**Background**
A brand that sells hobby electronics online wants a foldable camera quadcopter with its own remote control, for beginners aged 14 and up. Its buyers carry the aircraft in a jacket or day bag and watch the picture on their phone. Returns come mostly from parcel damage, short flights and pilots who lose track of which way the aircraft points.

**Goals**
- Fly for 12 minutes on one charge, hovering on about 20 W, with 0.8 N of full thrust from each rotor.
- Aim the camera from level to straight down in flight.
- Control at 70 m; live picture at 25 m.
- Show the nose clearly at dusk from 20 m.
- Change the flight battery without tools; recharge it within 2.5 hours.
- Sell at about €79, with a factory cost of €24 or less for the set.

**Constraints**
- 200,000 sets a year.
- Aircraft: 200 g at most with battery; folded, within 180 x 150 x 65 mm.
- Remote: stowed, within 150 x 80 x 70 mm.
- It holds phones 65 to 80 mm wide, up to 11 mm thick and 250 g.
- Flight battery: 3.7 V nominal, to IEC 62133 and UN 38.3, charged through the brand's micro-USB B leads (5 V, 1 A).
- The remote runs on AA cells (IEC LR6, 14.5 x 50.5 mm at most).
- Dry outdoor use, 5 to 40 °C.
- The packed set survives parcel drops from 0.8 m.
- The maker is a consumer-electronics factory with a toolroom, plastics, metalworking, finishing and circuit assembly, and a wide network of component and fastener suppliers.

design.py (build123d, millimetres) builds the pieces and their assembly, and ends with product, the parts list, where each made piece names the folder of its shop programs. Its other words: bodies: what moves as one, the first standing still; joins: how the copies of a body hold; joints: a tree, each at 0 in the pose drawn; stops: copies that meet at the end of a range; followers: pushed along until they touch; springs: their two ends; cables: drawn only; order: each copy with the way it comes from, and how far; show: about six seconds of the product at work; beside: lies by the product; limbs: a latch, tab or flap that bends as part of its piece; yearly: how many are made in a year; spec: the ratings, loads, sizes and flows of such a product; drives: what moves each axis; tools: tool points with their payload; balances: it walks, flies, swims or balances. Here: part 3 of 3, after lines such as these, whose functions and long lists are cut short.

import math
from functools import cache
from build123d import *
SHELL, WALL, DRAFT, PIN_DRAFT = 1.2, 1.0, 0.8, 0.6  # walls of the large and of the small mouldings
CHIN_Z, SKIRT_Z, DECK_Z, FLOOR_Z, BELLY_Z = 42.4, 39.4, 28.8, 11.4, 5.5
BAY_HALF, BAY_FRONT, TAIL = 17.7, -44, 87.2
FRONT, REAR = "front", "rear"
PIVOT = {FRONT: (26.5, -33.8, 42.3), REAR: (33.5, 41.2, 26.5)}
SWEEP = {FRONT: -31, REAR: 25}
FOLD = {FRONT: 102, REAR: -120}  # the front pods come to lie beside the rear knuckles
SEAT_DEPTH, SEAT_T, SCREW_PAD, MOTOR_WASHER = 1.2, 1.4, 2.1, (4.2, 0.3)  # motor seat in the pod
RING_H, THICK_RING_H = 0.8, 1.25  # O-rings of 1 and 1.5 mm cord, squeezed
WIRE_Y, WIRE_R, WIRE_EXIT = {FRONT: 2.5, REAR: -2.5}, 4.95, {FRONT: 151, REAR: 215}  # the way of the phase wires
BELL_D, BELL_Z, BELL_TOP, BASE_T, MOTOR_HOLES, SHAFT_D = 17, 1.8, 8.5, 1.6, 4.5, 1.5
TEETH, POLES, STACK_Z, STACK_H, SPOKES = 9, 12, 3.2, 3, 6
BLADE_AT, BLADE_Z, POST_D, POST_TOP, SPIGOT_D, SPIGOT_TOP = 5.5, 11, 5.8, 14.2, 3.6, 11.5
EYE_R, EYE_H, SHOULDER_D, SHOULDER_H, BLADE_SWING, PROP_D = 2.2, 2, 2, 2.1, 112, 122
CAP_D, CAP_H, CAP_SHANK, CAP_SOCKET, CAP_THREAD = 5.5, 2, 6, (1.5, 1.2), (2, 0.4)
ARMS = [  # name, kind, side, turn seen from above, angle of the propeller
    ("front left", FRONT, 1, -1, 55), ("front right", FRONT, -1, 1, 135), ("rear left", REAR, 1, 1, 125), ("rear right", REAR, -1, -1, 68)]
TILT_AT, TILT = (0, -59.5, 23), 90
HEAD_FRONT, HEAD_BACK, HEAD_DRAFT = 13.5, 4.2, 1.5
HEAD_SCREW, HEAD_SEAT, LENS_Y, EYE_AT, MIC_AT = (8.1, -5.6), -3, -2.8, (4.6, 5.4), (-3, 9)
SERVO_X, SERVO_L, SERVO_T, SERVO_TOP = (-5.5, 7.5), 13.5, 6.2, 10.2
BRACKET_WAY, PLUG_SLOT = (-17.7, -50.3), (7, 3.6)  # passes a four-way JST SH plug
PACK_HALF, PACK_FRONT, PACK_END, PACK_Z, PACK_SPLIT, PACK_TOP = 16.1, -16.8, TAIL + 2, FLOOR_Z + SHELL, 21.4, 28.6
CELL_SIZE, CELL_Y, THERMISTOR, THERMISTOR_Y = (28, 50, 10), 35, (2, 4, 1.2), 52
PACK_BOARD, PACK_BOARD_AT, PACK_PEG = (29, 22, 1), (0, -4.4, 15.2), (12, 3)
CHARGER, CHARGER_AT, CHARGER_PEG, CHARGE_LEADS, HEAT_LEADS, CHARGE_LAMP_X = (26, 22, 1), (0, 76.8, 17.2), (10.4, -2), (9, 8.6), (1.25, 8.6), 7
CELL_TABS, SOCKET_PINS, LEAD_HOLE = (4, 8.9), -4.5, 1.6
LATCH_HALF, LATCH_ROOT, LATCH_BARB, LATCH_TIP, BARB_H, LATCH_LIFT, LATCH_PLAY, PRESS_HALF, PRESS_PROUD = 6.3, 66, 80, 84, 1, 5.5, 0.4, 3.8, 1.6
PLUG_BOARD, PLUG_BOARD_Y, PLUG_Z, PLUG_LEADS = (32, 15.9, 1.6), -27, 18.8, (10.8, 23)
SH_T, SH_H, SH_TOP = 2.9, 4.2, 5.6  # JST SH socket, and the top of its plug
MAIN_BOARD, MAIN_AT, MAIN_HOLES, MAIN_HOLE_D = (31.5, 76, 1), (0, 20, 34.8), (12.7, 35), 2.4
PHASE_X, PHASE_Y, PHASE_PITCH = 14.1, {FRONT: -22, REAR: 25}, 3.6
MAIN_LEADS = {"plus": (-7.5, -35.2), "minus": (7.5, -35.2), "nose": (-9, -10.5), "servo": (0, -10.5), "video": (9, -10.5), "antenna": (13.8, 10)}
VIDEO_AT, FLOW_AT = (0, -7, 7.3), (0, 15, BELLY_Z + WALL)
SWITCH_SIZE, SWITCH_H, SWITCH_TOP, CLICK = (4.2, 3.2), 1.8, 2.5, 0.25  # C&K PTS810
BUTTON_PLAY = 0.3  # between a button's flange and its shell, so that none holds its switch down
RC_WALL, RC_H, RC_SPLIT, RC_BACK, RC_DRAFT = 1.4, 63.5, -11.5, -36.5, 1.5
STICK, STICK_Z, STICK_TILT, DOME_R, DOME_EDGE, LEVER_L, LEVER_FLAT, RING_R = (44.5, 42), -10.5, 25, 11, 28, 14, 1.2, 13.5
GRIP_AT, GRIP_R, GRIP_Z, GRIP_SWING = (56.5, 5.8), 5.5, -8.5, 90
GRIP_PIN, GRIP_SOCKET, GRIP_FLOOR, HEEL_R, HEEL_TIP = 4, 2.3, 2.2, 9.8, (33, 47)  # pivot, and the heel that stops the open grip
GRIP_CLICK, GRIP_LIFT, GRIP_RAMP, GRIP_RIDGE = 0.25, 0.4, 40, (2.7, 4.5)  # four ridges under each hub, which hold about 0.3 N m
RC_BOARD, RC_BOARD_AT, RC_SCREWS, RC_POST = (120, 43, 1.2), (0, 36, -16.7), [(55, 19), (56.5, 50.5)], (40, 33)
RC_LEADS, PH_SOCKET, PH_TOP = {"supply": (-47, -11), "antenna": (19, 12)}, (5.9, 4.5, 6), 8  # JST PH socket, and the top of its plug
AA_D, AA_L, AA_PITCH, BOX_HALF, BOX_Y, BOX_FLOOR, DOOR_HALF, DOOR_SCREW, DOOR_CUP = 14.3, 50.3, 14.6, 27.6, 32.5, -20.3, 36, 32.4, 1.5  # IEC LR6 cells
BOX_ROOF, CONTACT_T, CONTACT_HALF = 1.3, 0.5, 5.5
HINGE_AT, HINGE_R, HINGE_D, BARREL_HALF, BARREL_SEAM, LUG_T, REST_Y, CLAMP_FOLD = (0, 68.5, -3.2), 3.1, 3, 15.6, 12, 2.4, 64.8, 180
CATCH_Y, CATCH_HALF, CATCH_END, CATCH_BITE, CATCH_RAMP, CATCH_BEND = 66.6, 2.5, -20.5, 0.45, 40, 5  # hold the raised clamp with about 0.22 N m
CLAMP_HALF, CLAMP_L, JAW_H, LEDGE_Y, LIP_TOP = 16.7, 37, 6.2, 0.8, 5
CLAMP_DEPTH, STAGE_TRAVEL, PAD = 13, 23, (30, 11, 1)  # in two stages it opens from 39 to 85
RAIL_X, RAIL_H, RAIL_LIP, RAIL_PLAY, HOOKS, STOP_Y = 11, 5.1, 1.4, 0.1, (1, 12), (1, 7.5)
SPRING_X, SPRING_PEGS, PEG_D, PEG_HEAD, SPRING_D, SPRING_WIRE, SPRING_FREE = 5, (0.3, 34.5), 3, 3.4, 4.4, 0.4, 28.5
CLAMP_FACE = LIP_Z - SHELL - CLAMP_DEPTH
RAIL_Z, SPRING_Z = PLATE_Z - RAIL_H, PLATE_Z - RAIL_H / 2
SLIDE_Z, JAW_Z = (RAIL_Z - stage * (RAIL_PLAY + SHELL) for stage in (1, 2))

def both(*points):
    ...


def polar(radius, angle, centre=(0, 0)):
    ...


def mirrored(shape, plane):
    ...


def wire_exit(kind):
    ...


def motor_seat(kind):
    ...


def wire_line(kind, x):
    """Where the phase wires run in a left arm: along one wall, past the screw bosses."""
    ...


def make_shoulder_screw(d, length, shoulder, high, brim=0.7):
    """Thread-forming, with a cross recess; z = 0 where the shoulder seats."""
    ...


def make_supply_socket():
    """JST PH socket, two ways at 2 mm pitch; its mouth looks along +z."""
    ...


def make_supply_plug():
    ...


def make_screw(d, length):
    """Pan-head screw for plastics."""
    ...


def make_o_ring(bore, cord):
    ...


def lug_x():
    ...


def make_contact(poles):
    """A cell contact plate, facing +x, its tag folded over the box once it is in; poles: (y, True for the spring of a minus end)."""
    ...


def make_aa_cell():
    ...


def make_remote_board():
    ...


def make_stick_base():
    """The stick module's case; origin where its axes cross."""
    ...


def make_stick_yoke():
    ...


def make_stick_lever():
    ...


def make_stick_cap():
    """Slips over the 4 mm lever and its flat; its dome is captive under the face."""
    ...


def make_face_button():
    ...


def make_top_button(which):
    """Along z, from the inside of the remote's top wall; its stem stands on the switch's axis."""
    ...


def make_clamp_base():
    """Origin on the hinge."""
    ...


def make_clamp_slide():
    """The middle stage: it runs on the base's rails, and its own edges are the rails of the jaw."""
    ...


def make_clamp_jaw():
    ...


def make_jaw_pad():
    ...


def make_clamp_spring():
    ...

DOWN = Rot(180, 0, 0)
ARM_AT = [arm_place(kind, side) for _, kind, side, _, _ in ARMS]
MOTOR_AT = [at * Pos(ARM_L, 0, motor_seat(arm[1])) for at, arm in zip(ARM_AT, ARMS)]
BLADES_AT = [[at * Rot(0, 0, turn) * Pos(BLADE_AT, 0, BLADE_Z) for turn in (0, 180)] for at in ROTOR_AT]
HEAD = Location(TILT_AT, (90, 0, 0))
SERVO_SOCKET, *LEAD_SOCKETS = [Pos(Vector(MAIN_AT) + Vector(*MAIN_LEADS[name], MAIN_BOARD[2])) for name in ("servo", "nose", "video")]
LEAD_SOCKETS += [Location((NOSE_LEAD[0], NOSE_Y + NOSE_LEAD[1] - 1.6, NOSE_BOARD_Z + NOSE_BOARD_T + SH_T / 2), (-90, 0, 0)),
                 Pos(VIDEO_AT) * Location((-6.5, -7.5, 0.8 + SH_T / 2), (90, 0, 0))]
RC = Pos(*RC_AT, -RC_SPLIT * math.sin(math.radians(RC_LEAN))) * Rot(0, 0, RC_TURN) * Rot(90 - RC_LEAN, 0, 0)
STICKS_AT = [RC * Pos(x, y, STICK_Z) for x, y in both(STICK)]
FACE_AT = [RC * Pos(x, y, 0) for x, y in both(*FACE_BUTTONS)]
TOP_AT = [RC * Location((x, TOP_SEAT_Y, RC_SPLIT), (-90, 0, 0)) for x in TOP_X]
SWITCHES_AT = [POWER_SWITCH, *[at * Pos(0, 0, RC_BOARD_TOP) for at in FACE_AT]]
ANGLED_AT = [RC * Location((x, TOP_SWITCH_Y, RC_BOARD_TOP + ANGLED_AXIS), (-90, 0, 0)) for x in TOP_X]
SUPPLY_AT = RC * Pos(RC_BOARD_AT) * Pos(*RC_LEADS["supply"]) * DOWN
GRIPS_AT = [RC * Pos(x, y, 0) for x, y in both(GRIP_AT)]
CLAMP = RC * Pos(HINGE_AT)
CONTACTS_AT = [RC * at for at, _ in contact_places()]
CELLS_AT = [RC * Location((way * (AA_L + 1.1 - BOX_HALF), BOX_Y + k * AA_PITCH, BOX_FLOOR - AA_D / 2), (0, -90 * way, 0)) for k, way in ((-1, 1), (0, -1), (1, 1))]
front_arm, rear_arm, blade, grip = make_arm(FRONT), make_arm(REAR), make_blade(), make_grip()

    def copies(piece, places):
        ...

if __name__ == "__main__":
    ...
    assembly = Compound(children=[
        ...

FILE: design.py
        RC * Pos(DOOR_SCREW, BOX_Y, RC_BACK + DOOR_CUP) * DOWN * make_screw(1.7, 6),  # Door screw-1
        *copies(make_screw(2, 8), [RC * Pos(x, y, RC_BOARD_AT[2] - 1.4) * DOWN for x, y in both(*RC_SCREWS)]),  # Remote screw
        RC * Pos(RC_BOARD_AT) * make_remote_board(),  # Remote board-1
        SUPPLY_AT * make_supply_socket(),  # Supply socket-1
        SUPPLY_AT * make_supply_plug(),  # Supply plug-1
        *copies(make_stick_base(), STICKS_AT),  # Stick base
        *copies(make_stick_yoke(), STICKS_AT),  # Stick yoke
        *copies(make_stick_lever(), STICKS_AT),  # Stick lever
        *copies(make_stick_cap(), STICKS_AT),  # Stick cap
        *copies(make_face_button(), FACE_AT),  # Face button
        *copies(make_top_button("outer"), TOP_AT[:2]),  # Outer button
        *copies(make_top_button("inner"), TOP_AT[2:]),  # Inner button
        GRIPS_AT[0] * grip,  # Right grip-1
        GRIPS_AT[1] * mirrored(grip, Plane.YZ),  # Left grip-1
        *copies(make_o_ring(GRIP_PIN, 1.5), [at * Pos(0, 0, GRIP_Z - GRIP_FLOOR - THICK_RING_H / 2) for at in GRIPS_AT]),  # Grip ring
        *copies(make_shoulder_screw(2, 4, GRIP_PIN, GRIP_SOCKET + GRIP_FLOOR + THICK_RING_H, 1.5), [at * Pos(0, 0, GRIP_Z + GRIP_SOCKET) * DOWN for at in GRIPS_AT]),  # Grip screw
        CONTACTS_AT[0] * make_contact([(0, False)]),  # Plus contact-1
        *copies(make_contact([(AA_PITCH / 2, True), (-AA_PITCH / 2, False)]), CONTACTS_AT[1:2]),  # Bridge contact
        *copies(make_contact([(-AA_PITCH / 2, True), (AA_PITCH / 2, False)]), CONTACTS_AT[2:3]),  # Return contact
        CONTACTS_AT[3] * make_contact([(0, True)]),  # Minus contact-1
        *copies(make_aa_cell(), CELLS_AT),  # AA cell
        CLAMP * make_clamp_base(),  # Clamp base-1
        CLAMP * make_clamp_slide(),  # Clamp slide-1
        CLAMP * make_clamp_jaw(),  # Clamp jaw-1
        *copies(make_jaw_pad(), [CLAMP * Location((0, y, CLAMP_FACE + CLAMP_DEPTH / 2), (turn, 0, 0)) for y, turn in ((CLAMP_L + JAW_H - RC_WALL - 0.1, 90), (LEDGE_Y + 0.1, -90))]),  # Jaw pad
        *copies(make_clamp_spring(), [CLAMP * Location((x, y + PEG_HEAD / 2, SPRING_Z), (-90, 0, 0)) for x, y in both((SPRING_X, SPRING_PEGS[0]))]),  # Clamp spring
        *copies(make_screw(2, 6), [CLAMP * Pos(0, y, z) * DOWN for y, z in zip(STOP_Y, (SLIDE_Z, JAW_Z - 2))]),  # Jaw screw
        *copies(make_o_ring(HINGE_D, 1), [CLAMP * Rot(0, 90 * side, 0) * Pos(0, 0, BARREL_HALF + RING_H / 2) for side in (1, -1)]),  # Hinge ring
        *copies(make_shoulder_screw(2, 5, HINGE_D, RING_H + LUG_T + 0.1), [CLAMP * Rot(0, 90 * side, 0) * Pos(0, 0, BARREL_HALF) for side in (1, -1)]),  # Hinge screw
    ])

# ---------------------------------------------------------------- product

BLACK, GLOSS, GREY = "#232427 plastic", "#101012 plastic", "#37393d plastic"


def made(name, material="ABS", finish=BLACK, **more):
    return {name: {"folder": name.lower().replace(" ", "_"), "material": material, "finish": finish, **more}}


def bought(name, what, finish=None, material=None, grams=None, **more):
    words = {"finish": finish, "material": material, "grams": grams}
    return {name: {"bought": what, **{k: v for k, v in words.items() if v}, **more}}


def thread(male, d, pitch, z0, z1, x=0, y=0):
    return {"male": male, "d": d, "pitch": pitch, "from": [x, y, z0], "to": [x, y, z1]}


MOTOR = "brushless outrunner motor 1403, 4500 rpm/V, 3.7 V 2.3 A, 3.5 A peak"
SERVO = "micro servo 1.7 g, 3.7 V, plastic gears 200:1, potentiometer"
TACT, ANGLED = "tactile switch PTS810, 4.2 x 3.2 x 2.5, 16 V 50 mA", "right-angle tactile switch PTS645VL31, 6 x 6, 12 V 50 mA"
STICK_UNIT = "two-axis joystick module 13 mm, 2 x 10k, sprung to centre"
PIECES = [
    *map(made, ("Frame", "Top shell", "Lower body", "Belly panel", "Power button", "Front left arm", "Front right arm", "Rear left arm", "Rear right arm",
                "Front arm cover", "Rear arm cover", "Camera front", "Camera back", "Left bracket", "Right bracket", "Battery tray", "Battery lid",
                "Remote back", "Battery door", "Face button", "Outer button", "Inner button", "Right grip", "Left grip", "Clamp base", "Clamp slide", "Clamp jaw")),
    made("Remote front", finish="#28292b plastic"),
    made("Stick cap", finish=GLOSS),
    made("Light guide", "PC", "#6cc4ff plastic"),
    made("Camera window", "PC", "smoked clear"),
    made("Pivot pin", "acetal (POM)", flexible=True),  # only its three tongues spring, by 0.4; the pin itself is stiff
    made("Hub", "PA6-GF30", GLOSS),
    made("Hub screw", "cold-heading steel C10C", "brass", threads=[thread(True, *CAP_THREAD, -0.5, -CAP_SHANK)]),
    made("Blade CW", "PA6", GREY),
    made("Blade CCW", "PA6", GREY),
    made("Jaw pad", "rubber EPDM", "black rubber"),
    made("Barometer pad", "foam", "black foam"),

    made("Clamp spring", "spring steel", "steel"),
    *[made(name, "FR4", "#1b4f9c plastic") for name in ("Main board", "Nose board")],
    *[made(name, "FR4", "#1d6b3a plastic") for name in ("Connector board", "Battery board", "Charger board", "Remote board")],
    bought("Motor base", MOTOR, GLOSS, "aluminium", 0.8, threads=[thread(False, 1.6, 0.35, 0, BASE_T, 0, way * MOTOR_HOLES) for way in (1, -1)]),
    bought("Motor stator", MOTOR, "steel", "steel", 1.2),
    bought("Motor winding", MOTOR, "copper", "copper", 0.9),
    bought("Motor bearing", MOTOR, "steel", "steel", 0.12),
    bought("Motor cap", MOTOR, "blackened steel", "aluminium", 0.6, threads=[thread(False, *CAP_THREAD, SPIGOT_TOP, SPIGOT_TOP - 4.2)]),
    bought("Motor bell", MOTOR, "chrome", "steel", 1.5),
    bought("Motor magnets", MOTOR, "steel", "steel", 0.8),
    bought("Servo case", SERVO, GLOSS, "PA6", 1.6),
    bought("Servo output", SERVO, "white plastic", "acetal", 0.1),
    bought("Camera module", "camera module 720p, 7 x 7, with lens and four-core USB lead, 3.3 V", GLOSS, "PC", 0.5),
    bought("Flow camera", "optical-flow camera module, 6 x 6, with lens and lead, 3.3 V", GLOSS, "PC", 0.3),
    bought("Video module", "Wi-Fi video module 2.4 GHz, two camera inputs, 3.7 V 0.8 W", "#1d6b3a plastic", "FR4", 2.2),
    bought("Flight cell", "lithium polymer pouch cell 102850, 3.7 V 1300 mAh 20C", "aluminium", "aluminium", 25),
    bought("Power plug", "XT30UPB-M plug, 15 A", "yellow plastic", "PA6", 0.7),
    bought("Power socket", "XT30PW-F socket, 15 A", "yellow plastic", "PA6", 0.9),
    *[bought(f"{use} {half}", f"JST SH {half}, {ways} ways, 1 A", "white plastic", "PA6", 0.05) for use, ways in (("Lead", 4), ("Servo", 3)) for half in ("socket", "plug")],
    bought("Supply socket", "JST PH socket, 2 ways, 2 A", "white plastic", "PA6", 0.15),
    bought("Supply plug", "JST PH plug, 2 ways, 2 A", "white plastic", "PA6", 0.1),
    bought("Cell thermistor", "NTC thermistor 10k, bead with two leads", GLOSS, "PA6", 0.05),
    bought("Switch", TACT, "steel", "PA6", 0.05),
    bought("Switch plunger", TACT, GLOSS, "PA6", 0.01),
    bought("Angled switch", ANGLED, "steel", "PA6", 0.5),
    bought("Angled switch plunger", ANGLED, GLOSS, "PA6", 0.02),
    bought("Stick base", STICK_UNIT, "steel", "steel", 2),
    bought("Stick yoke", STICK_UNIT, "white plastic", "acetal", 0.2),
    bought("Stick lever", STICK_UNIT, "steel", "zinc", 0.8),
    bought("Plus contact", "AA cell contact, plus, nickel-plated steel", "nickel", "steel", 0.6, set=True),
    bought("Minus contact", "AA cell contact, minus, with conical spring", "nickel", "steel", 0.8, set=True),
    bought("Bridge contact", "AA cell contact, dual, with conical spring", "nickel", "steel", 1.5, set=True),
    bought("Return contact", "AA cell contact, dual, with conical spring, other hand", "nickel", "steel", 1.5, set=True),
    bought("AA cell", "CELL AA", grams=23),
    bought("Blade screw", "shoulder screw for plastics 1.4 x 3, shoulder 2 x 2.1, head 4", "blackened steel", "steel", 0.16, threads=[thread(True, 1.4, -0.5, 0, -3)]),
    bought("Motor screw", "pan-head screw M1.6 x 4, with captive washer 4.2 and dry nylon locking patch", "steel", "steel", 0.14, threads=[thread(True, 1.6, 0.35, -0.5, -SCREW_PAD - BASE_T)]),
    *[bought(name + " screw", "TAPPING " + size) for name, size in (
        ("Pivot", "2x6"), ("Cover", "1.4x5"), ("Camera", "1.4x8"), ("Bracket", "1.7x5"), ("Body", "1.7x6"), ("Shell", "1.7x8"), ("Belly", "1.4x4"),
        ("Nose board", "1.4x4"), ("Door", "1.7x6"), ("Remote", "2x8"), ("Jaw", "2x6"), ("Pack", "1.4x6"))],
    bought("Hinge screw", "shoulder screw for plastics 2 x 5, shoulder 3 x 3.3", "blackened steel", "steel", 0.4, threads=[thread(True, 2, -0.7, 0, -5)]),
    bought("Board screw", "shoulder screw for plastics 1.4 x 4, shoulder 2 x 1.8", "blackened steel", "steel", 0.14, threads=[thread(True, 1.4, -0.5, 0, -4)]),
    bought("Grip screw", "shoulder screw for plastics 2 x 4, shoulder 4 x 5.7, head 7", "blackened steel", "steel", 0.9, threads=[thread(True, 2, -0.7, 0, -4)]),
    bought("Board damper", "ORING 2x1"),
    bought("Wire sleeve", "soft PVC cable sleeve 1.4 x 1.9 x 6, strain relief", "black rubber", "PVC", 0.02),
    bought("Hinge ring", "ORING 3x1"),
    bought("Grip ring", "ORING 4x1.5"),
]

X, Y, Z = Vector(1, 0, 0), Vector(0, 1, 0), Vector(0, 0, 1)


def spot(place, *point):
    return (place * Pos(*point)).position


def heading(place, way):
    return spot(place, way) - place.position


def named(name, *numbers):
    return [f"{name}-{n}" for n in numbers]


def put(copies_, way=None, travel=20, **more):
    return {"put": [copies_] if isinstance(copies_, str) else copies_, **({"from": way, "travel": travel} if way is not None else {}), **more}


def hinge(name, on, moves, at, axis, ends=None, **more):
    return {"name": name, "type": "hinge", "on": on, "moves": moves, "at": at, "axis": axis, **({"range": sorted(ends)} if ends else {}), **more}


def slide(name, on, moves, at, axis, ends, **more):
    return {"name": name, "type": "slide", "on": on, "moves": moves, "at": at, "axis": axis, "range": list(ends), **more}


def stop(joint, at, *between):
    return {"joint": joint, "at": at, "between": between}


def route(corners, radius):
    """(body, point, direction) along straight runs between corners (body, point), joined by bends."""
    points = [Vector(point) for _, point in corners]
    ways = [(b - a).normalized() for a, b in zip(points, points[1:])]
    reach = [0, *(max(radius * math.tan(math.radians(a.get_angle(b)) / 2), 0.5) for a, b in zip(ways, ways[1:])), 0]
    room = [min(1, (b - a).length / max(p + q, 1e-6)) for a, b, p, q in zip(points, points[1:], reach, reach[1:])]
    out = [(corners[0][0], points[0], ways[0])]
    for k in range(1, len(points) - 1):
        run = reach[k] * min(room[k - 1], room[k])
        out += [(corners[k][0], points[k] - ways[k - 1] * run, ways[k - 1]), (corners[k][0], points[k] + ways[k] * run, ways[k])]
    out.append((corners[-1][0], points[-1], ways[-1]))
    return [here for here, following in zip(out, out[1:]) if (following[1] - here[1]).length > 0.3] + out[-1:]


def cable(d, colour, *corners):
    return {"d": d, "finish": colour + " rubber", "through": route(corners, 3.4 * d)}


def on(body, *points):
    return [(body, point) for point in points]


def side_by_side(middle, d, count, start):
    """The ways of wires that lie round a common middle; start: where the first one lies."""
    radius = (d + 0.05) / (2 * math.sin(math.pi / count))
    offset, offsets = start, []
    for _, _, direction in middle:
        offset = (offset - direction * offset.dot(direction)).normalized() * radius
        offsets.append(offset)
    return [[(body, point + o.rotate(Axis((0, 0, 0), way), 360 * k / count), way) for (body, point, way), o in zip(middle, offsets)] for k in range(count)]


def lead(colours, start, *corners):
    return [{"d": 0.45, "finish": colour + " rubber", "through": way} for colour, way in zip(colours, side_by_side(route(corners, 2.4), 0.45, len(colours), start))]


def phase_wires(name, kind, side, at):
    """Three wires: from the winding down the arm, round the sleeve and up to their pads."""
    seat, y, (exit_x, exit_y, root) = motor_seat(kind), WIRE_Y[kind], (*wire_exit(kind), PIVOT[kind][2])
    wrap = WIRE_EXIT[kind] if kind == FRONT else WIRE_EXIT[kind] - 360
    in_arm = [(75.2, 0, seat + STACK_Z - 1.1), (73.4, 0, seat - 3.8), (67.5, y, seat - 2.6), wire_line(kind, 58), wire_line(kind, 26), (12.5, y, -3.3), (7.4, -y / 5, -3.1)]
    in_arm += [(*polar(5.3, wrap * share), -3.1) for share in (0.26, 0.5, 0.74)]
    pad_y, top = MAIN_AT[1] + PHASE_Y[kind], MAIN_AT[2] + MAIN_BOARD[2]
    in_body = [(exit_x, exit_y, root - 3.1)] + (
        [(exit_x, exit_y, 46.6), (16, -25, 46.4), (PHASE_X, pad_y - 12, top + 5), (PHASE_X, pad_y - 4, top + 4.6)] if kind == FRONT else
        [(exit_x, exit_y, 30.9), (19.2, 37.6, 31), (19.2, 38, top + 4.6), (17, pad_y - 4, top + 4.6)])
    corners = on(name + " arm", *[spot(at, x, side * y, z) for x, y, z in in_arm]) + on("frame", *[(side * x, y, z) for x, y, z in in_body])
    for k, (colour, laid) in enumerate(zip(("black", "red", "yellow"), side_by_side(route(corners, 2.9)[:-1], 0.6, 3, heading(at, Y))), -1):
        end = Vector(side * PHASE_X, pad_y + k * PHASE_PITCH, top)
        tail = route(on("frame", laid[-1][1], laid[-1][1] + laid[-1][2] * 0.8, end + Z * 4.6, end), 2.2)
        yield {"d": 0.6, "finish": colour + " rubber", "through": laid + tail[2:]}


def main_lead(name, above=0.0):
    return Vector(MAIN_AT) + Vector(*MAIN_LEADS[name], MAIN_BOARD[2] + above)


def remote_lead(name, above=0.0):
    return spot(RC, Vector(RC_BOARD_AT) + Vector(*RC_LEADS[name], above))


def through_trunnion(shift):
    """The way of a camera lead through the right cheek and up into the nose."""
    _, y, z = TILT_AT
    x = BRACKET_WAY[0] - shift
    return on("frame", (x - 1.6, y, z + shift), (x - 1.2, y + 8.6, z + 8.6 + shift), (x, BRACKET_WAY[1], 39), (x, BRACKET_WAY[1], 48 + shift))


bodies, joints, stops, joins, drives, cables, arm_steps, rotor_steps = {"frame": ["Frame-1"]}, [], [], [], [], [], [], []
parked, spun, folded = {}, {}, {FRONT: {}, REAR: {}}
for n, ((name, kind, side, turn, angle), at) in enumerate(zip(ARMS, ARM_AT), 1):
    arm, cover, rotor, fold = f"{name.capitalize()} arm-1", f"{kind.capitalize()} arm cover-{2 - n % 2}", name + " rotor", name + " fold"
    fixed = [f"Motor {part}-{n}" for part in ("base", "stator", "winding")] + named("Motor bearing", 2 * n - 1, 2 * n)
    turning = [f"Motor {part}-{n}" for part in ("cap", "bell", "magnets")]
    cover_screws, motor_screws, blade_screws = named("Cover screw", *range(4 * n - 3, 4 * n + 1)), named("Motor screw", 2 * n - 1, 2 * n), named("Blade screw", 2 * n - 1, 2 * n)
    blades = named("Blade CCW" if turn > 0 else "Blade CW", *((1, 2) if kind == FRONT else (3, 4)))
    bodies[name + " arm"] = [arm, cover, f"Wire sleeve-{n}", *fixed, *cover_screws, *motor_screws]
    bodies[rotor] = [*turning, f"Hub-{n}", f"Hub screw-{n}", *blade_screws]
    # Before an arm folds, its blades are laid back along it, splayed a little away from the body.
    lie = 90 + side * (SWEEP[kind] + 90 + math.copysign(16, FOLD[kind]))
    park = {rotor: (lie - side * 90 - angle + 180) % 360 - 180, f"{name} blade 1": side * 90, f"{name} blade 2": -side * 90}
    spun[rotor], folded[kind][fold] = turn * 1080, side * FOLD[kind]
    parked.update({**park, rotor: park[rotor] + 2 * spun[rotor]})
    joints += [hinge(fold, "frame", name + " arm", at.position, Z, (0, side * FOLD[kind]), after=park, lifted=True, holds_by=[f"Pivot pin-{n}", arm]),
               hinge(rotor, name + " arm", rotor, MOTOR_AT[n - 1].position, Z)]
    stops += [stop(fold, end, arm, "Frame-1" if kind == FRONT else "Lower body-1") for end in (0, side * FOLD[kind])]
    for k, (blade_, blade_at) in enumerate(zip(blades, BLADES_AT[n - 1]), 1):
        bodies[f"{name} blade {k}"] = [blade_]
        joints.append(hinge(f"{name} blade {k}", rotor, f"{name} blade {k}", blade_at.position, Z, (-BLADE_SWING, BLADE_SWING)))
        stops += [stop(f"{name} blade {k}", end, blade_, f"Hub-{n}") for end in (-BLADE_SWING, BLADE_SWING)]
    joins.append([f"Wire sleeve-{n}", arm, "glue"])
    joins.append([f"Hub screw-{n}", turning[0], "glue"])  # thread-locker, which a key undoes
    # 2.1 mN m an ampere. Hover takes 3.5 mN m at 8,600 rpm; on a full cell the four rotors lift 1.9 times the aircraft's weight.
    drives.append({"joint": rotor, "by": [f"Motor stator-{n}", f"Motor magnets-{n}"], "rated": 0.0044, "peak": 0.0067, "speed": 11800 * 6})
    cables += phase_wires(name, kind, side, at)
    arm_steps += [{"group": name, "steps": [put(arm), put(fixed + turning, Z), put(motor_screws, -Z), put(f"Wire sleeve-{n}", -Z), put(cover, -Z), put(cover_screws, -Z)]},
                  put("@" + name, -Z, 40), put(f"Pivot pin-{n}", -Z), put(f"Pivot screw-{n}", Z)]
    rotor_steps += [put(f"Hub-{n}", Z), put(f"Hub screw-{n}", Z), put(blades, Z), put(blade_screws, Z)]
# The rear arms fold first, and the front ones close over them.
folds = [joint for joint in joints if joint["name"].endswith("fold")]
for front, rear, (_, _, side, _, _) in zip(folds, folds[2:], ARMS):
    front["after"] = {**front["after"], **rear["after"], rear["name"]: side * FOLD[REAR]}

bodies["camera"] = ["Camera front-1", "Camera back-1", "Camera window-1", "Camera module-1", "Servo case-1", *named("Camera screw", 1, 2)]
bodies["battery"] = ["Battery tray-1", "Battery lid-1", "Flight cell-1", "Battery board-1", "Charger board-1", "Power socket-1", "Cell thermistor-1", *named("Pack screw", 1, 2, 3, 4)]
joints += [hinge("camera tilt", "frame", "camera", TILT_AT, X, (0, TILT)),
           slide("battery", "frame", "battery", (0, TAIL, PLUG_Z), Y, (0, 110), comes_out=True, after={"battery latch": LATCH_LIFT})]
stops.append(stop("battery", 0, "Power socket-1", "Power plug-1"))
drives.append({"joint": "camera tilt", "by": ["Servo output-1", "Servo case-1"], "rated": 0.008, "peak": 0.015, "speed": 60})

RIGHT, UP, OUT = (heading(RC, way) for way in (X, Y, Z))
BUTTONS = ["Power button-1", *named("Face button", 1, 2, 3, 4), *named("Outer button", 1, 2), *named("Inner button", 1, 2)]
SWITCH_PAIRS = [[f"{kind}-{n}", f"{kind} plunger-{n}"] for kind, places in (("Switch", SWITCHES_AT), ("Angled switch", ANGLED_AT)) for n in range(1, len(places) + 1)]
for n, (button, at, (switch, plunger)) in enumerate(zip(BUTTONS, SWITCHES_AT + ANGLED_AT, SWITCH_PAIRS), 1):
    name, shell = button.lower().replace("-", " "), "Top shell-1" if n == 1 else "Remote front-1" if n <= 5 else "Remote back-1"
    bodies[name] = [button, plunger]  # the button only lies on the plunger, and lifts off it in its play
    joints.append(slide(name, "frame", name, at.position, -heading(at, Z), (-BUTTON_PLAY, CLICK), holds_by=[switch, plunger]))
    stops += [stop(name, -BUTTON_PLAY, button, shell), stop(name, CLICK, plunger, switch)]
    joins.append([switch, "Nose board-1" if n == 1 else "Remote board-1", "solder"])
limbs = [{"name": "battery latch", "of": "Battery tray-1", "box": [[-LATCH_HALF - 0.5, LATCH_ROOT + 0.5, FLOOR_Z - PRESS_PROUD - 0.5], [LATCH_HALF + 0.5, LATCH_TIP + 0.5, CHARGER_AT[2] - 1]],
          "at": [0, LATCH_ROOT, PACK_Z + SHELL / 2], "axis": X, "range": [0, LATCH_LIFT]}]
followers = []
for n, (hand, side, axes) in enumerate((("right", 1, ("pitch", "roll")), ("left", -1, ("climb", "yaw"))), 1):
    base, yoke_, lever, grip_ = f"Stick base-{n}", f"Stick yoke-{n}", f"Stick lever-{n}", f"{hand.capitalize()} grip-1"
    bodies.update({hand + " yoke": [yoke_], hand + " stick": [lever, f"Stick cap-{n}"], hand + " grip": [grip_, f"Grip ring-{n}", f"Grip screw-{n}"]})
    joints += [hinge(axes[0] + " stick", "frame", hand + " yoke", STICKS_AT[n - 1].position, RIGHT, (-STICK_TILT, STICK_TILT), holds_by=[base, yoke_]),
               hinge(axes[1] + " stick", hand + " yoke", hand + " stick", STICKS_AT[n - 1].position, UP, (-STICK_TILT, STICK_TILT), holds_by=[yoke_, lever]),
               {"name": hand + " grip", "type": "turn-slide", "on": "frame", "moves": hand + " grip", "at": GRIPS_AT[n - 1].position, "axis": OUT, "lifted": True,
                "range": {"turn": sorted((0, side * GRIP_SWING)), "slide": [0, GRIP_CLICK + 0.05]}, "holds_by": [f"Grip ring-{n}", "Remote front-1"]}]
    stops += [stop(axis + " stick", end, lever, base) for axis in axes for end in (-STICK_TILT, STICK_TILT)]
    stops += [stop(hand + " grip.turn", end, grip_, "Remote front-1") for end in (0, side * GRIP_SWING)]
    limbs.append({"name": hand + " catch", "of": "Remote front-1", "at": spot(RC, side * (lug_x() + SHELL / 2), CATCH_Y, RC_SPLIT), "axis": UP * -side, "range": [0, CATCH_BEND],
                  "box": [[side * lug_x() - 2, CATCH_Y - CATCH_HALF - 0.1, CATCH_END - 0.5], [side * lug_x() + 2, CATCH_Y + CATCH_HALF + 0.1, RC_SPLIT - 0.3]]})
    followers += [{"joint": hand + " grip.slide", "between": [grip_, "Remote front-1"], "toward": -1},
                  {"joint": hand + " catch", "between": [hand + " catch", "Clamp base-1"], "toward": -1}]
    joins.append([base, "Remote board-1", "solder"])
bodies["clamp"] = ["Clamp base-1", "Jaw pad-2", *named("Hinge screw", 1, 2), *named("Clamp spring", 1, 2)]
bodies["slide"] = ["Clamp slide-1", "Jaw screw-1"]
bodies["jaw"] = ["Clamp jaw-1", "Jaw pad-1", "Jaw screw-2"]
joints += [hinge("clamp hinge", "frame", "clamp", CLAMP.position, RIGHT, (0, CLAMP_FOLD), holds_by=["Hinge ring-1", "Clamp base-1"]),
           slide("clamp slide", "clamp", "slide", CLAMP.position, UP, (0, STAGE_TRAVEL)), slide("clamp jaw", "slide", "jaw", CLAMP.position, UP, (0, STAGE_TRAVEL))]
stops += [stop("clamp hinge", 0, "Clamp base-1", "Remote front-1"), stop("clamp hinge", CLAMP_FOLD, "Clamp jaw-1", "Remote front-1"),
          stop("clamp slide", 0, "Clamp slide-1", "Clamp base-1"), stop("clamp slide", STAGE_TRAVEL, "Jaw screw-1", "Clamp base-1"),
          stop("clamp jaw", 0, "Clamp jaw-1", "Clamp slide-1"), stop("clamp jaw", STAGE_TRAVEL, "Jaw screw-2", "Clamp slide-1")]
CONTACTS = [f"{part} contact-1" for part in ("Plus", "Bridge", "Return", "Minus")]
joins += [["Camera window-1", "Camera front-1", "glue"], ["Camera module-1", "Camera window-1", "glue"], ["Flow camera-1", "Belly panel-1", "glue"], ["Barometer pad-1", "Main board-1", "glue"],
          ["Power plug-1", "Connector board-1", "solder"], ["Power socket-1", "Battery board-1", "solder"], *[[contact, "Remote back-1", "stake"] for contact in CONTACTS],
          # by adhesive tape
          ["Video module-1", "Belly panel-1", "glue"], ["Flight cell-1", "Battery tray-1", "glue"], ["Cell thermistor-1", "Flight cell-1", "glue"],
          ["Jaw pad-1", "Clamp jaw-1", "glue"], ["Jaw pad-2", "Clamp base-1", "glue"]]
for use, n, board_ in (("Lead", 1, "Main board"), ("Lead", 2, "Main board"), ("Lead", 3, "Nose board"), ("Lead", 4, "Video module"), ("Servo", 1, "Main board"), ("Supply", 1, "Remote board")):
    joins += [[f"{use} socket-{n}", f"{board_}-1", "solder"], [f"{use} plug-{n}", f"{use} socket-{n}", "press"]]  # the plug's friction lock, which a hand undoes

# Rails. VBAT: the 3.7 V flight cell, through its protection board (trips at 22 A), the XT30 pair (15 A) and two thin-wall 20 AWG wires;
#   5.5 A in hover, 14 A at most. It reaches only the two switches on the main board.
#   The charger board feeds the cell 0.75 A from USB, through two wires to the protection board, and reads the cell's thermistor through two more.
#   A second thermistor on the charger board holds the charge off while that board is too hot for the case.
# VSW: VBAT behind the main switch, which the power button turns on and the controller holds. It feeds four three-phase bridges with
#   their controllers (3.4 A each, three 28 AWG wires to each stator); switched off, every drive is dead.
# AUX: VSW behind a 1 A fuse, for all the thin leads: the tilt servo (0.2 A, three cores), the video module (0.25 A, four cores with its
#   serial line) and the six nose lamps (70 mA, four cores shared with the power switch).
# +3V0: regulator behind a small switch of its own on the same latch, 0.25 A; controller, inertial sensor, barometer and radio.
# Remote: three AA cells, 4.5 V, 60 mA, two wires and a plug to its board, which carries the sticks, switches, lamp, buzzer and radio;
#   its power key latches the supply, and switched off it draws nothing.
charger_y, guard_y = CHARGER_AT[1] - CHARGE_LEADS[1], PACK_BOARD_AT[1] + CHARGE_LEADS[1]
for side, pole, colour in ((-1, "plus", "red"), (1, "minus", "black")):
    x, z = side * PLUG_LEADS[0], PLUG_LEADS[1]
    cables += [cable(1.3, colour, *on("frame", (x, PLUG_BOARD_Y, z), (x, -22.4, z), (x, -22.4, 40.6), main_lead(pole, 4.8), main_lead(pole))),
               cable(1.1, colour, *on("battery", (side * CELL_TABS[0], CELL_Y - CELL_SIZE[1] / 2, 21), (side * CELL_TABS[0], PACK_BOARD_AT[1] + CELL_TABS[1], 21),
                                      (side * CELL_TABS[0], PACK_BOARD_AT[1] + CELL_TABS[1], PACK_BOARD_AT[2] + PACK_BOARD[2]))),
               cable(0.7, colour, *on("battery", *[(side * CHARGE_LEADS[0], y, z) for y, z in (
                   (charger_y, CHARGER_AT[2] + CHARGER[2]), (charger_y, 25.2), (guard_y, 25.2), (guard_y, PACK_BOARD_AT[2] + PACK_BOARD[2]))])),
               cable(0.45, "black", *on("battery", *[(side * x_, y, z) for x_, y, z in (
                   (0.5, THERMISTOR_Y + THERMISTOR[1] / 2, 24.4), (HEAT_LEADS[0], CHARGER_AT[1] - HEAT_LEADS[1], 24.4), (HEAT_LEADS[0], CHARGER_AT[1] - HEAT_LEADS[1], CHARGER_AT[2] + CHARGER[2]))]))]
    # The remote's supply wires are long enough to be plugged in while its halves lie side by side.
    tag, plug = spot(CONTACTS_AT[0 if side < 0 else 3], 3, 0, BOX_ROOF + CONTACT_T + 0.4), spot(SUPPLY_AT, side, 0, PH_TOP)
    near, far, depth = (BOX_Y - AA_PITCH, 44, -25) if side < 0 else (BOX_Y + AA_PITCH, 21, -29)
    loop = [(-33, near, BOX_FLOOR + BOX_ROOF + CONTACT_T + 0.4), (-33, near, depth), (-33, far, depth), *[(-48, 44, -30)] * (side < 0)]
    cables.append(cable(0.8, colour, *on("frame", tag, *[spot(RC, point) for point in loop], plug - OUT * 5.3, plug)))
cables += [
    *lead(("red", "blue", "black", "white"), X, *on("frame", spot(LEAD_SOCKETS[2], 0, 0, SH_TOP), (-8, -30, 48), main_lead("nose", 11), main_lead("nose", SH_TOP))),
    *lead(("brown", "red", "orange"), Z, *on("camera", spot(HEAD, SERVO_X[0], 0.7, 0)), *through_trunnion(0.7),
          *on("frame", (-12, -42, 48.6), (-11, -36, 50), main_lead("servo", 11), main_lead("servo", SH_TOP))),
    cable(0.9, "grey", *on("camera", spot(HEAD, -1, -4.4, 5.9), spot(HEAD, -1.6, -4.4, 1), spot(HEAD, -5.4, -4.4, 0.6), spot(HEAD, -9, -0.7, 0)), *through_trunnion(-0.7),
          # a bight in the well, which is drawn down to plug the lead in before the belly closes
          *on("frame", (-12, -44, 47), (-6, -41, 40), (-2, -40, 32.5), (4, -36, 32.5), (3, -28, 34), (-6.5, -24.6, 37), (-6.5, -24.6, 9.4), spot(LEAD_SOCKETS[3], 0, 0, SH_TOP))),
    *lead(("black", "red", "green", "white"), Z, *on("frame", (4, -19, 8.8), (7.6, -23.6, 8.8), (7.9, -23.8, 46.8), main_lead("video", 11), main_lead("video", SH_TOP))),
    cable(0.9, "grey", *on("frame", (0, FLOW_AT[1] - 3, 9.6), (0, VIDEO_AT[1] + 12, 8.7))),
    # Three quarter-wave antennas, which end free.
    cable(0.6, "white", *on("frame", (9, VIDEO_AT[1] + 12, 8.1), (9, VIDEO_AT[1] + 12, 10.4), (14.5, 8, 10.4), (14.5, -18, 9))),
    cable(0.6, "white", *on("frame", main_lead("antenna"), main_lead("antenna", 7), (4, 36, 45), (2, 49, 45))),
    cable(0.6, "white", *on("frame", remote_lead("antenna", RC_BOARD[2]), remote_lead("antenna", 8), spot(RC, -2, 57, -1.8))),
]

# Wires are laid and soldered before the cover over them goes on; they have no steps of their own
order = [
    put("Frame-1"), *arm_steps,
    {"group": "head", "steps": [put("Camera front-1"), put("Camera window-1", Y), put("Camera module-1", Y), put(["Servo case-1", "Servo output-1"], Y),
                                put("Camera back-1", Y), put(named("Camera screw", 1, 2), Y), put("Left bracket-1", X, 30), put("Right bracket-1", -X, 30)]},
    put("@head", -Z, 40), put(named("Bracket screw", 1, 2), -Z, 40),
    {"group": "connector", "steps": [put("Connector board-1"), put("Power plug-1", Y)]},
    {"group": "bay", "steps": [put("Lower body-1"), put("@connector", Z)]},
    put("@bay", -Z, 40), put(named("Body screw", 3, 4), -Z, 30),
    {"group": "belly", "steps": [put("Belly panel-1"), put(["Video module-1", "Flow camera-1"], Z), put("Lead socket-4", Z), put("Lead plug-4", -Y, 6)]},
    put("@belly", -Z), put(named("Belly screw", 1, 2, 3, 4), -Z),
    {"group": "main", "steps": [put("Main board-1"), put(["Lead socket-1", "Lead socket-2", "Servo socket-1"], Z), put("Barometer pad-1", Z)]},
    put(named("Board damper", 1, 2, 3, 4), Z), put("@main", Z), put(named("Board screw", 1, 2, 3, 4), Z),
    {"group": "nose", "steps": [put("Nose board-1"), put(SWITCH_PAIRS[0], Z), put("Lead socket-3", Z), put("Lead plug-3", Y, 10)]},
    put("@nose", Z), put(named("Nose board screw", 1, 2), Z), put(["Lead plug-1", "Lead plug-2", "Servo plug-1"], Z),
    {"group": "canopy", "steps": [put("Top shell-1"), put("Power button-1", -Z)]},
    put("Light guide-1", Z), put("@canopy", Z, 30), put(named("Body screw", 1, 2) + named("Shell screw", 1, 2, 3, 4), -Z, 40),
    *rotor_steps,
    {"group": "pack board", "steps": [put("Battery board-1"), put("Power socket-1", Z)]},
    {"group": "pack", "steps": [put("Battery tray-1"), put("@pack board", Z), put("Charger board-1", Z), put("Flight cell-1", Z), put("Cell thermistor-1", Z),
                                put("Battery lid-1", Z), put(named("Pack screw", 1, 2, 3, 4), -Z)]},
    put("@pack", Y, 115),
    {"group": "radio", "steps": [put("Remote board-1"), *[put(pair, OUT) for pair in SWITCH_PAIRS[1:]], put("Supply socket-1", -OUT),
                                 *[put([f"Stick {part}-{n}" for part in ("base", "yoke", "lever")], OUT) for n in (1, 2)]]},
    {"group": "clamp", "steps": [put("Clamp base-1"), put("Jaw pad-2", UP, 6), put(named("Clamp spring", 1, 2), -OUT), put("Clamp slide-1", UP, 45), put("Jaw screw-1", -OUT),
                                 put("Clamp jaw-1", UP, 50), put("Jaw screw-2", -OUT), put("Jaw pad-1", -UP, 6), put("Hinge ring-1", RIGHT), put("Hinge ring-2", -RIGHT)]},
    {"group": "back", "steps": [put("Remote back-1"), put(CONTACTS, -OUT)]},
    {"group": "remote", "steps": [
        put("Remote front-1"), *[put(f"{hand} grip-1", path=[-UP * 20], turn={"at": at.position, "axis": OUT, "angle": side * 45}) for hand, side, at in zip(("Right", "Left"), (1, -1), GRIPS_AT)],
        *[put(named(f"Grip {part}", 1, 2), -OUT) for part in ("ring", "screw")],
        put(BUTTONS[1:] + named("Stick cap", 1, 2), -OUT), put("@radio", -OUT, 30), put("Supply plug-1", -OUT), put("@back", -OUT, 30),
        put(named("Remote screw", 1, 2, 3, 4), -OUT, 30), *[put(cell, -OUT) for cell in named("AA cell", 1, 2, 3)],
        put("Battery door-1", path=[RIGHT * 1.5 - OUT * 0.2, -OUT * 20], turn={"at": spot(RC, -DOOR_HALF, BOX_Y, RC_BACK + RC_WALL), "axis": UP, "angle": 8}), put("Door screw-1", -OUT),
        put("@clamp", UP), put("Hinge screw-1", RIGHT), put("Hinge screw-2", -RIGHT)]},
    put("@remote", Z, 40),
]

product = {
    "name": "Folding camera quadcopter with remote control",
    "yearly": 200000,
    "pieces": {name: words for piece in PIECES for name, words in piece.items()},
    "bodies": bodies,
    "joins": joins,
    "joints": joints,
    "stops": stops,
    "limbs": limbs,
    "followers": followers,
    "springs": [{"copy": f"Clamp spring-{n}", "from": ["clamp", spot(CLAMP, x, SPRING_PEGS[0] + PEG_HEAD / 2, SPRING_Z)], "to": ["jaw", spot(CLAMP, x, SPRING_PEGS[1] - PEG_HEAD / 2, SPRING_Z)]}
                for n, x in ((1, SPRING_X), (2, -SPRING_X))],
    "drives": drives,
    "tools": [{"on": "Camera front-1", "at": spot(HEAD, 0, LENS_Y, HEAD_FRONT), "payload_kg": 0}],
    "balances": True,
    "beside": ["Remote front-1"],
    "cables": cables,
    "order": order,
    "show": [
        {"light": True, "move": {**spun, "climb stick": -20, "camera tilt": TILT}, "seconds": 2, "steady": True},
        {"move": {**{rotor: 2 * turns for rotor, turns in spun.items()}, "climb stick": 0, "roll stick": 20, "camera tilt": 0}, "seconds": 2, "steady": True},
        {"move": {**parked, "roll stick": 0}, "seconds": 0.8},
        {"move": folded[REAR], "seconds": 1},
        {"move": {**folded[FRONT], "clamp hinge": CLAMP_FOLD}, "seconds": 1},
    ],
    "spec": {"grams": 330, "volts": 3.7, "watts": 20, "run_hours": 0.2,
             "loads": [{"on": f"Hub-{n}", "newtons": 0.8, "way": Z} for n in (1, 2, 3, 4)]},
}
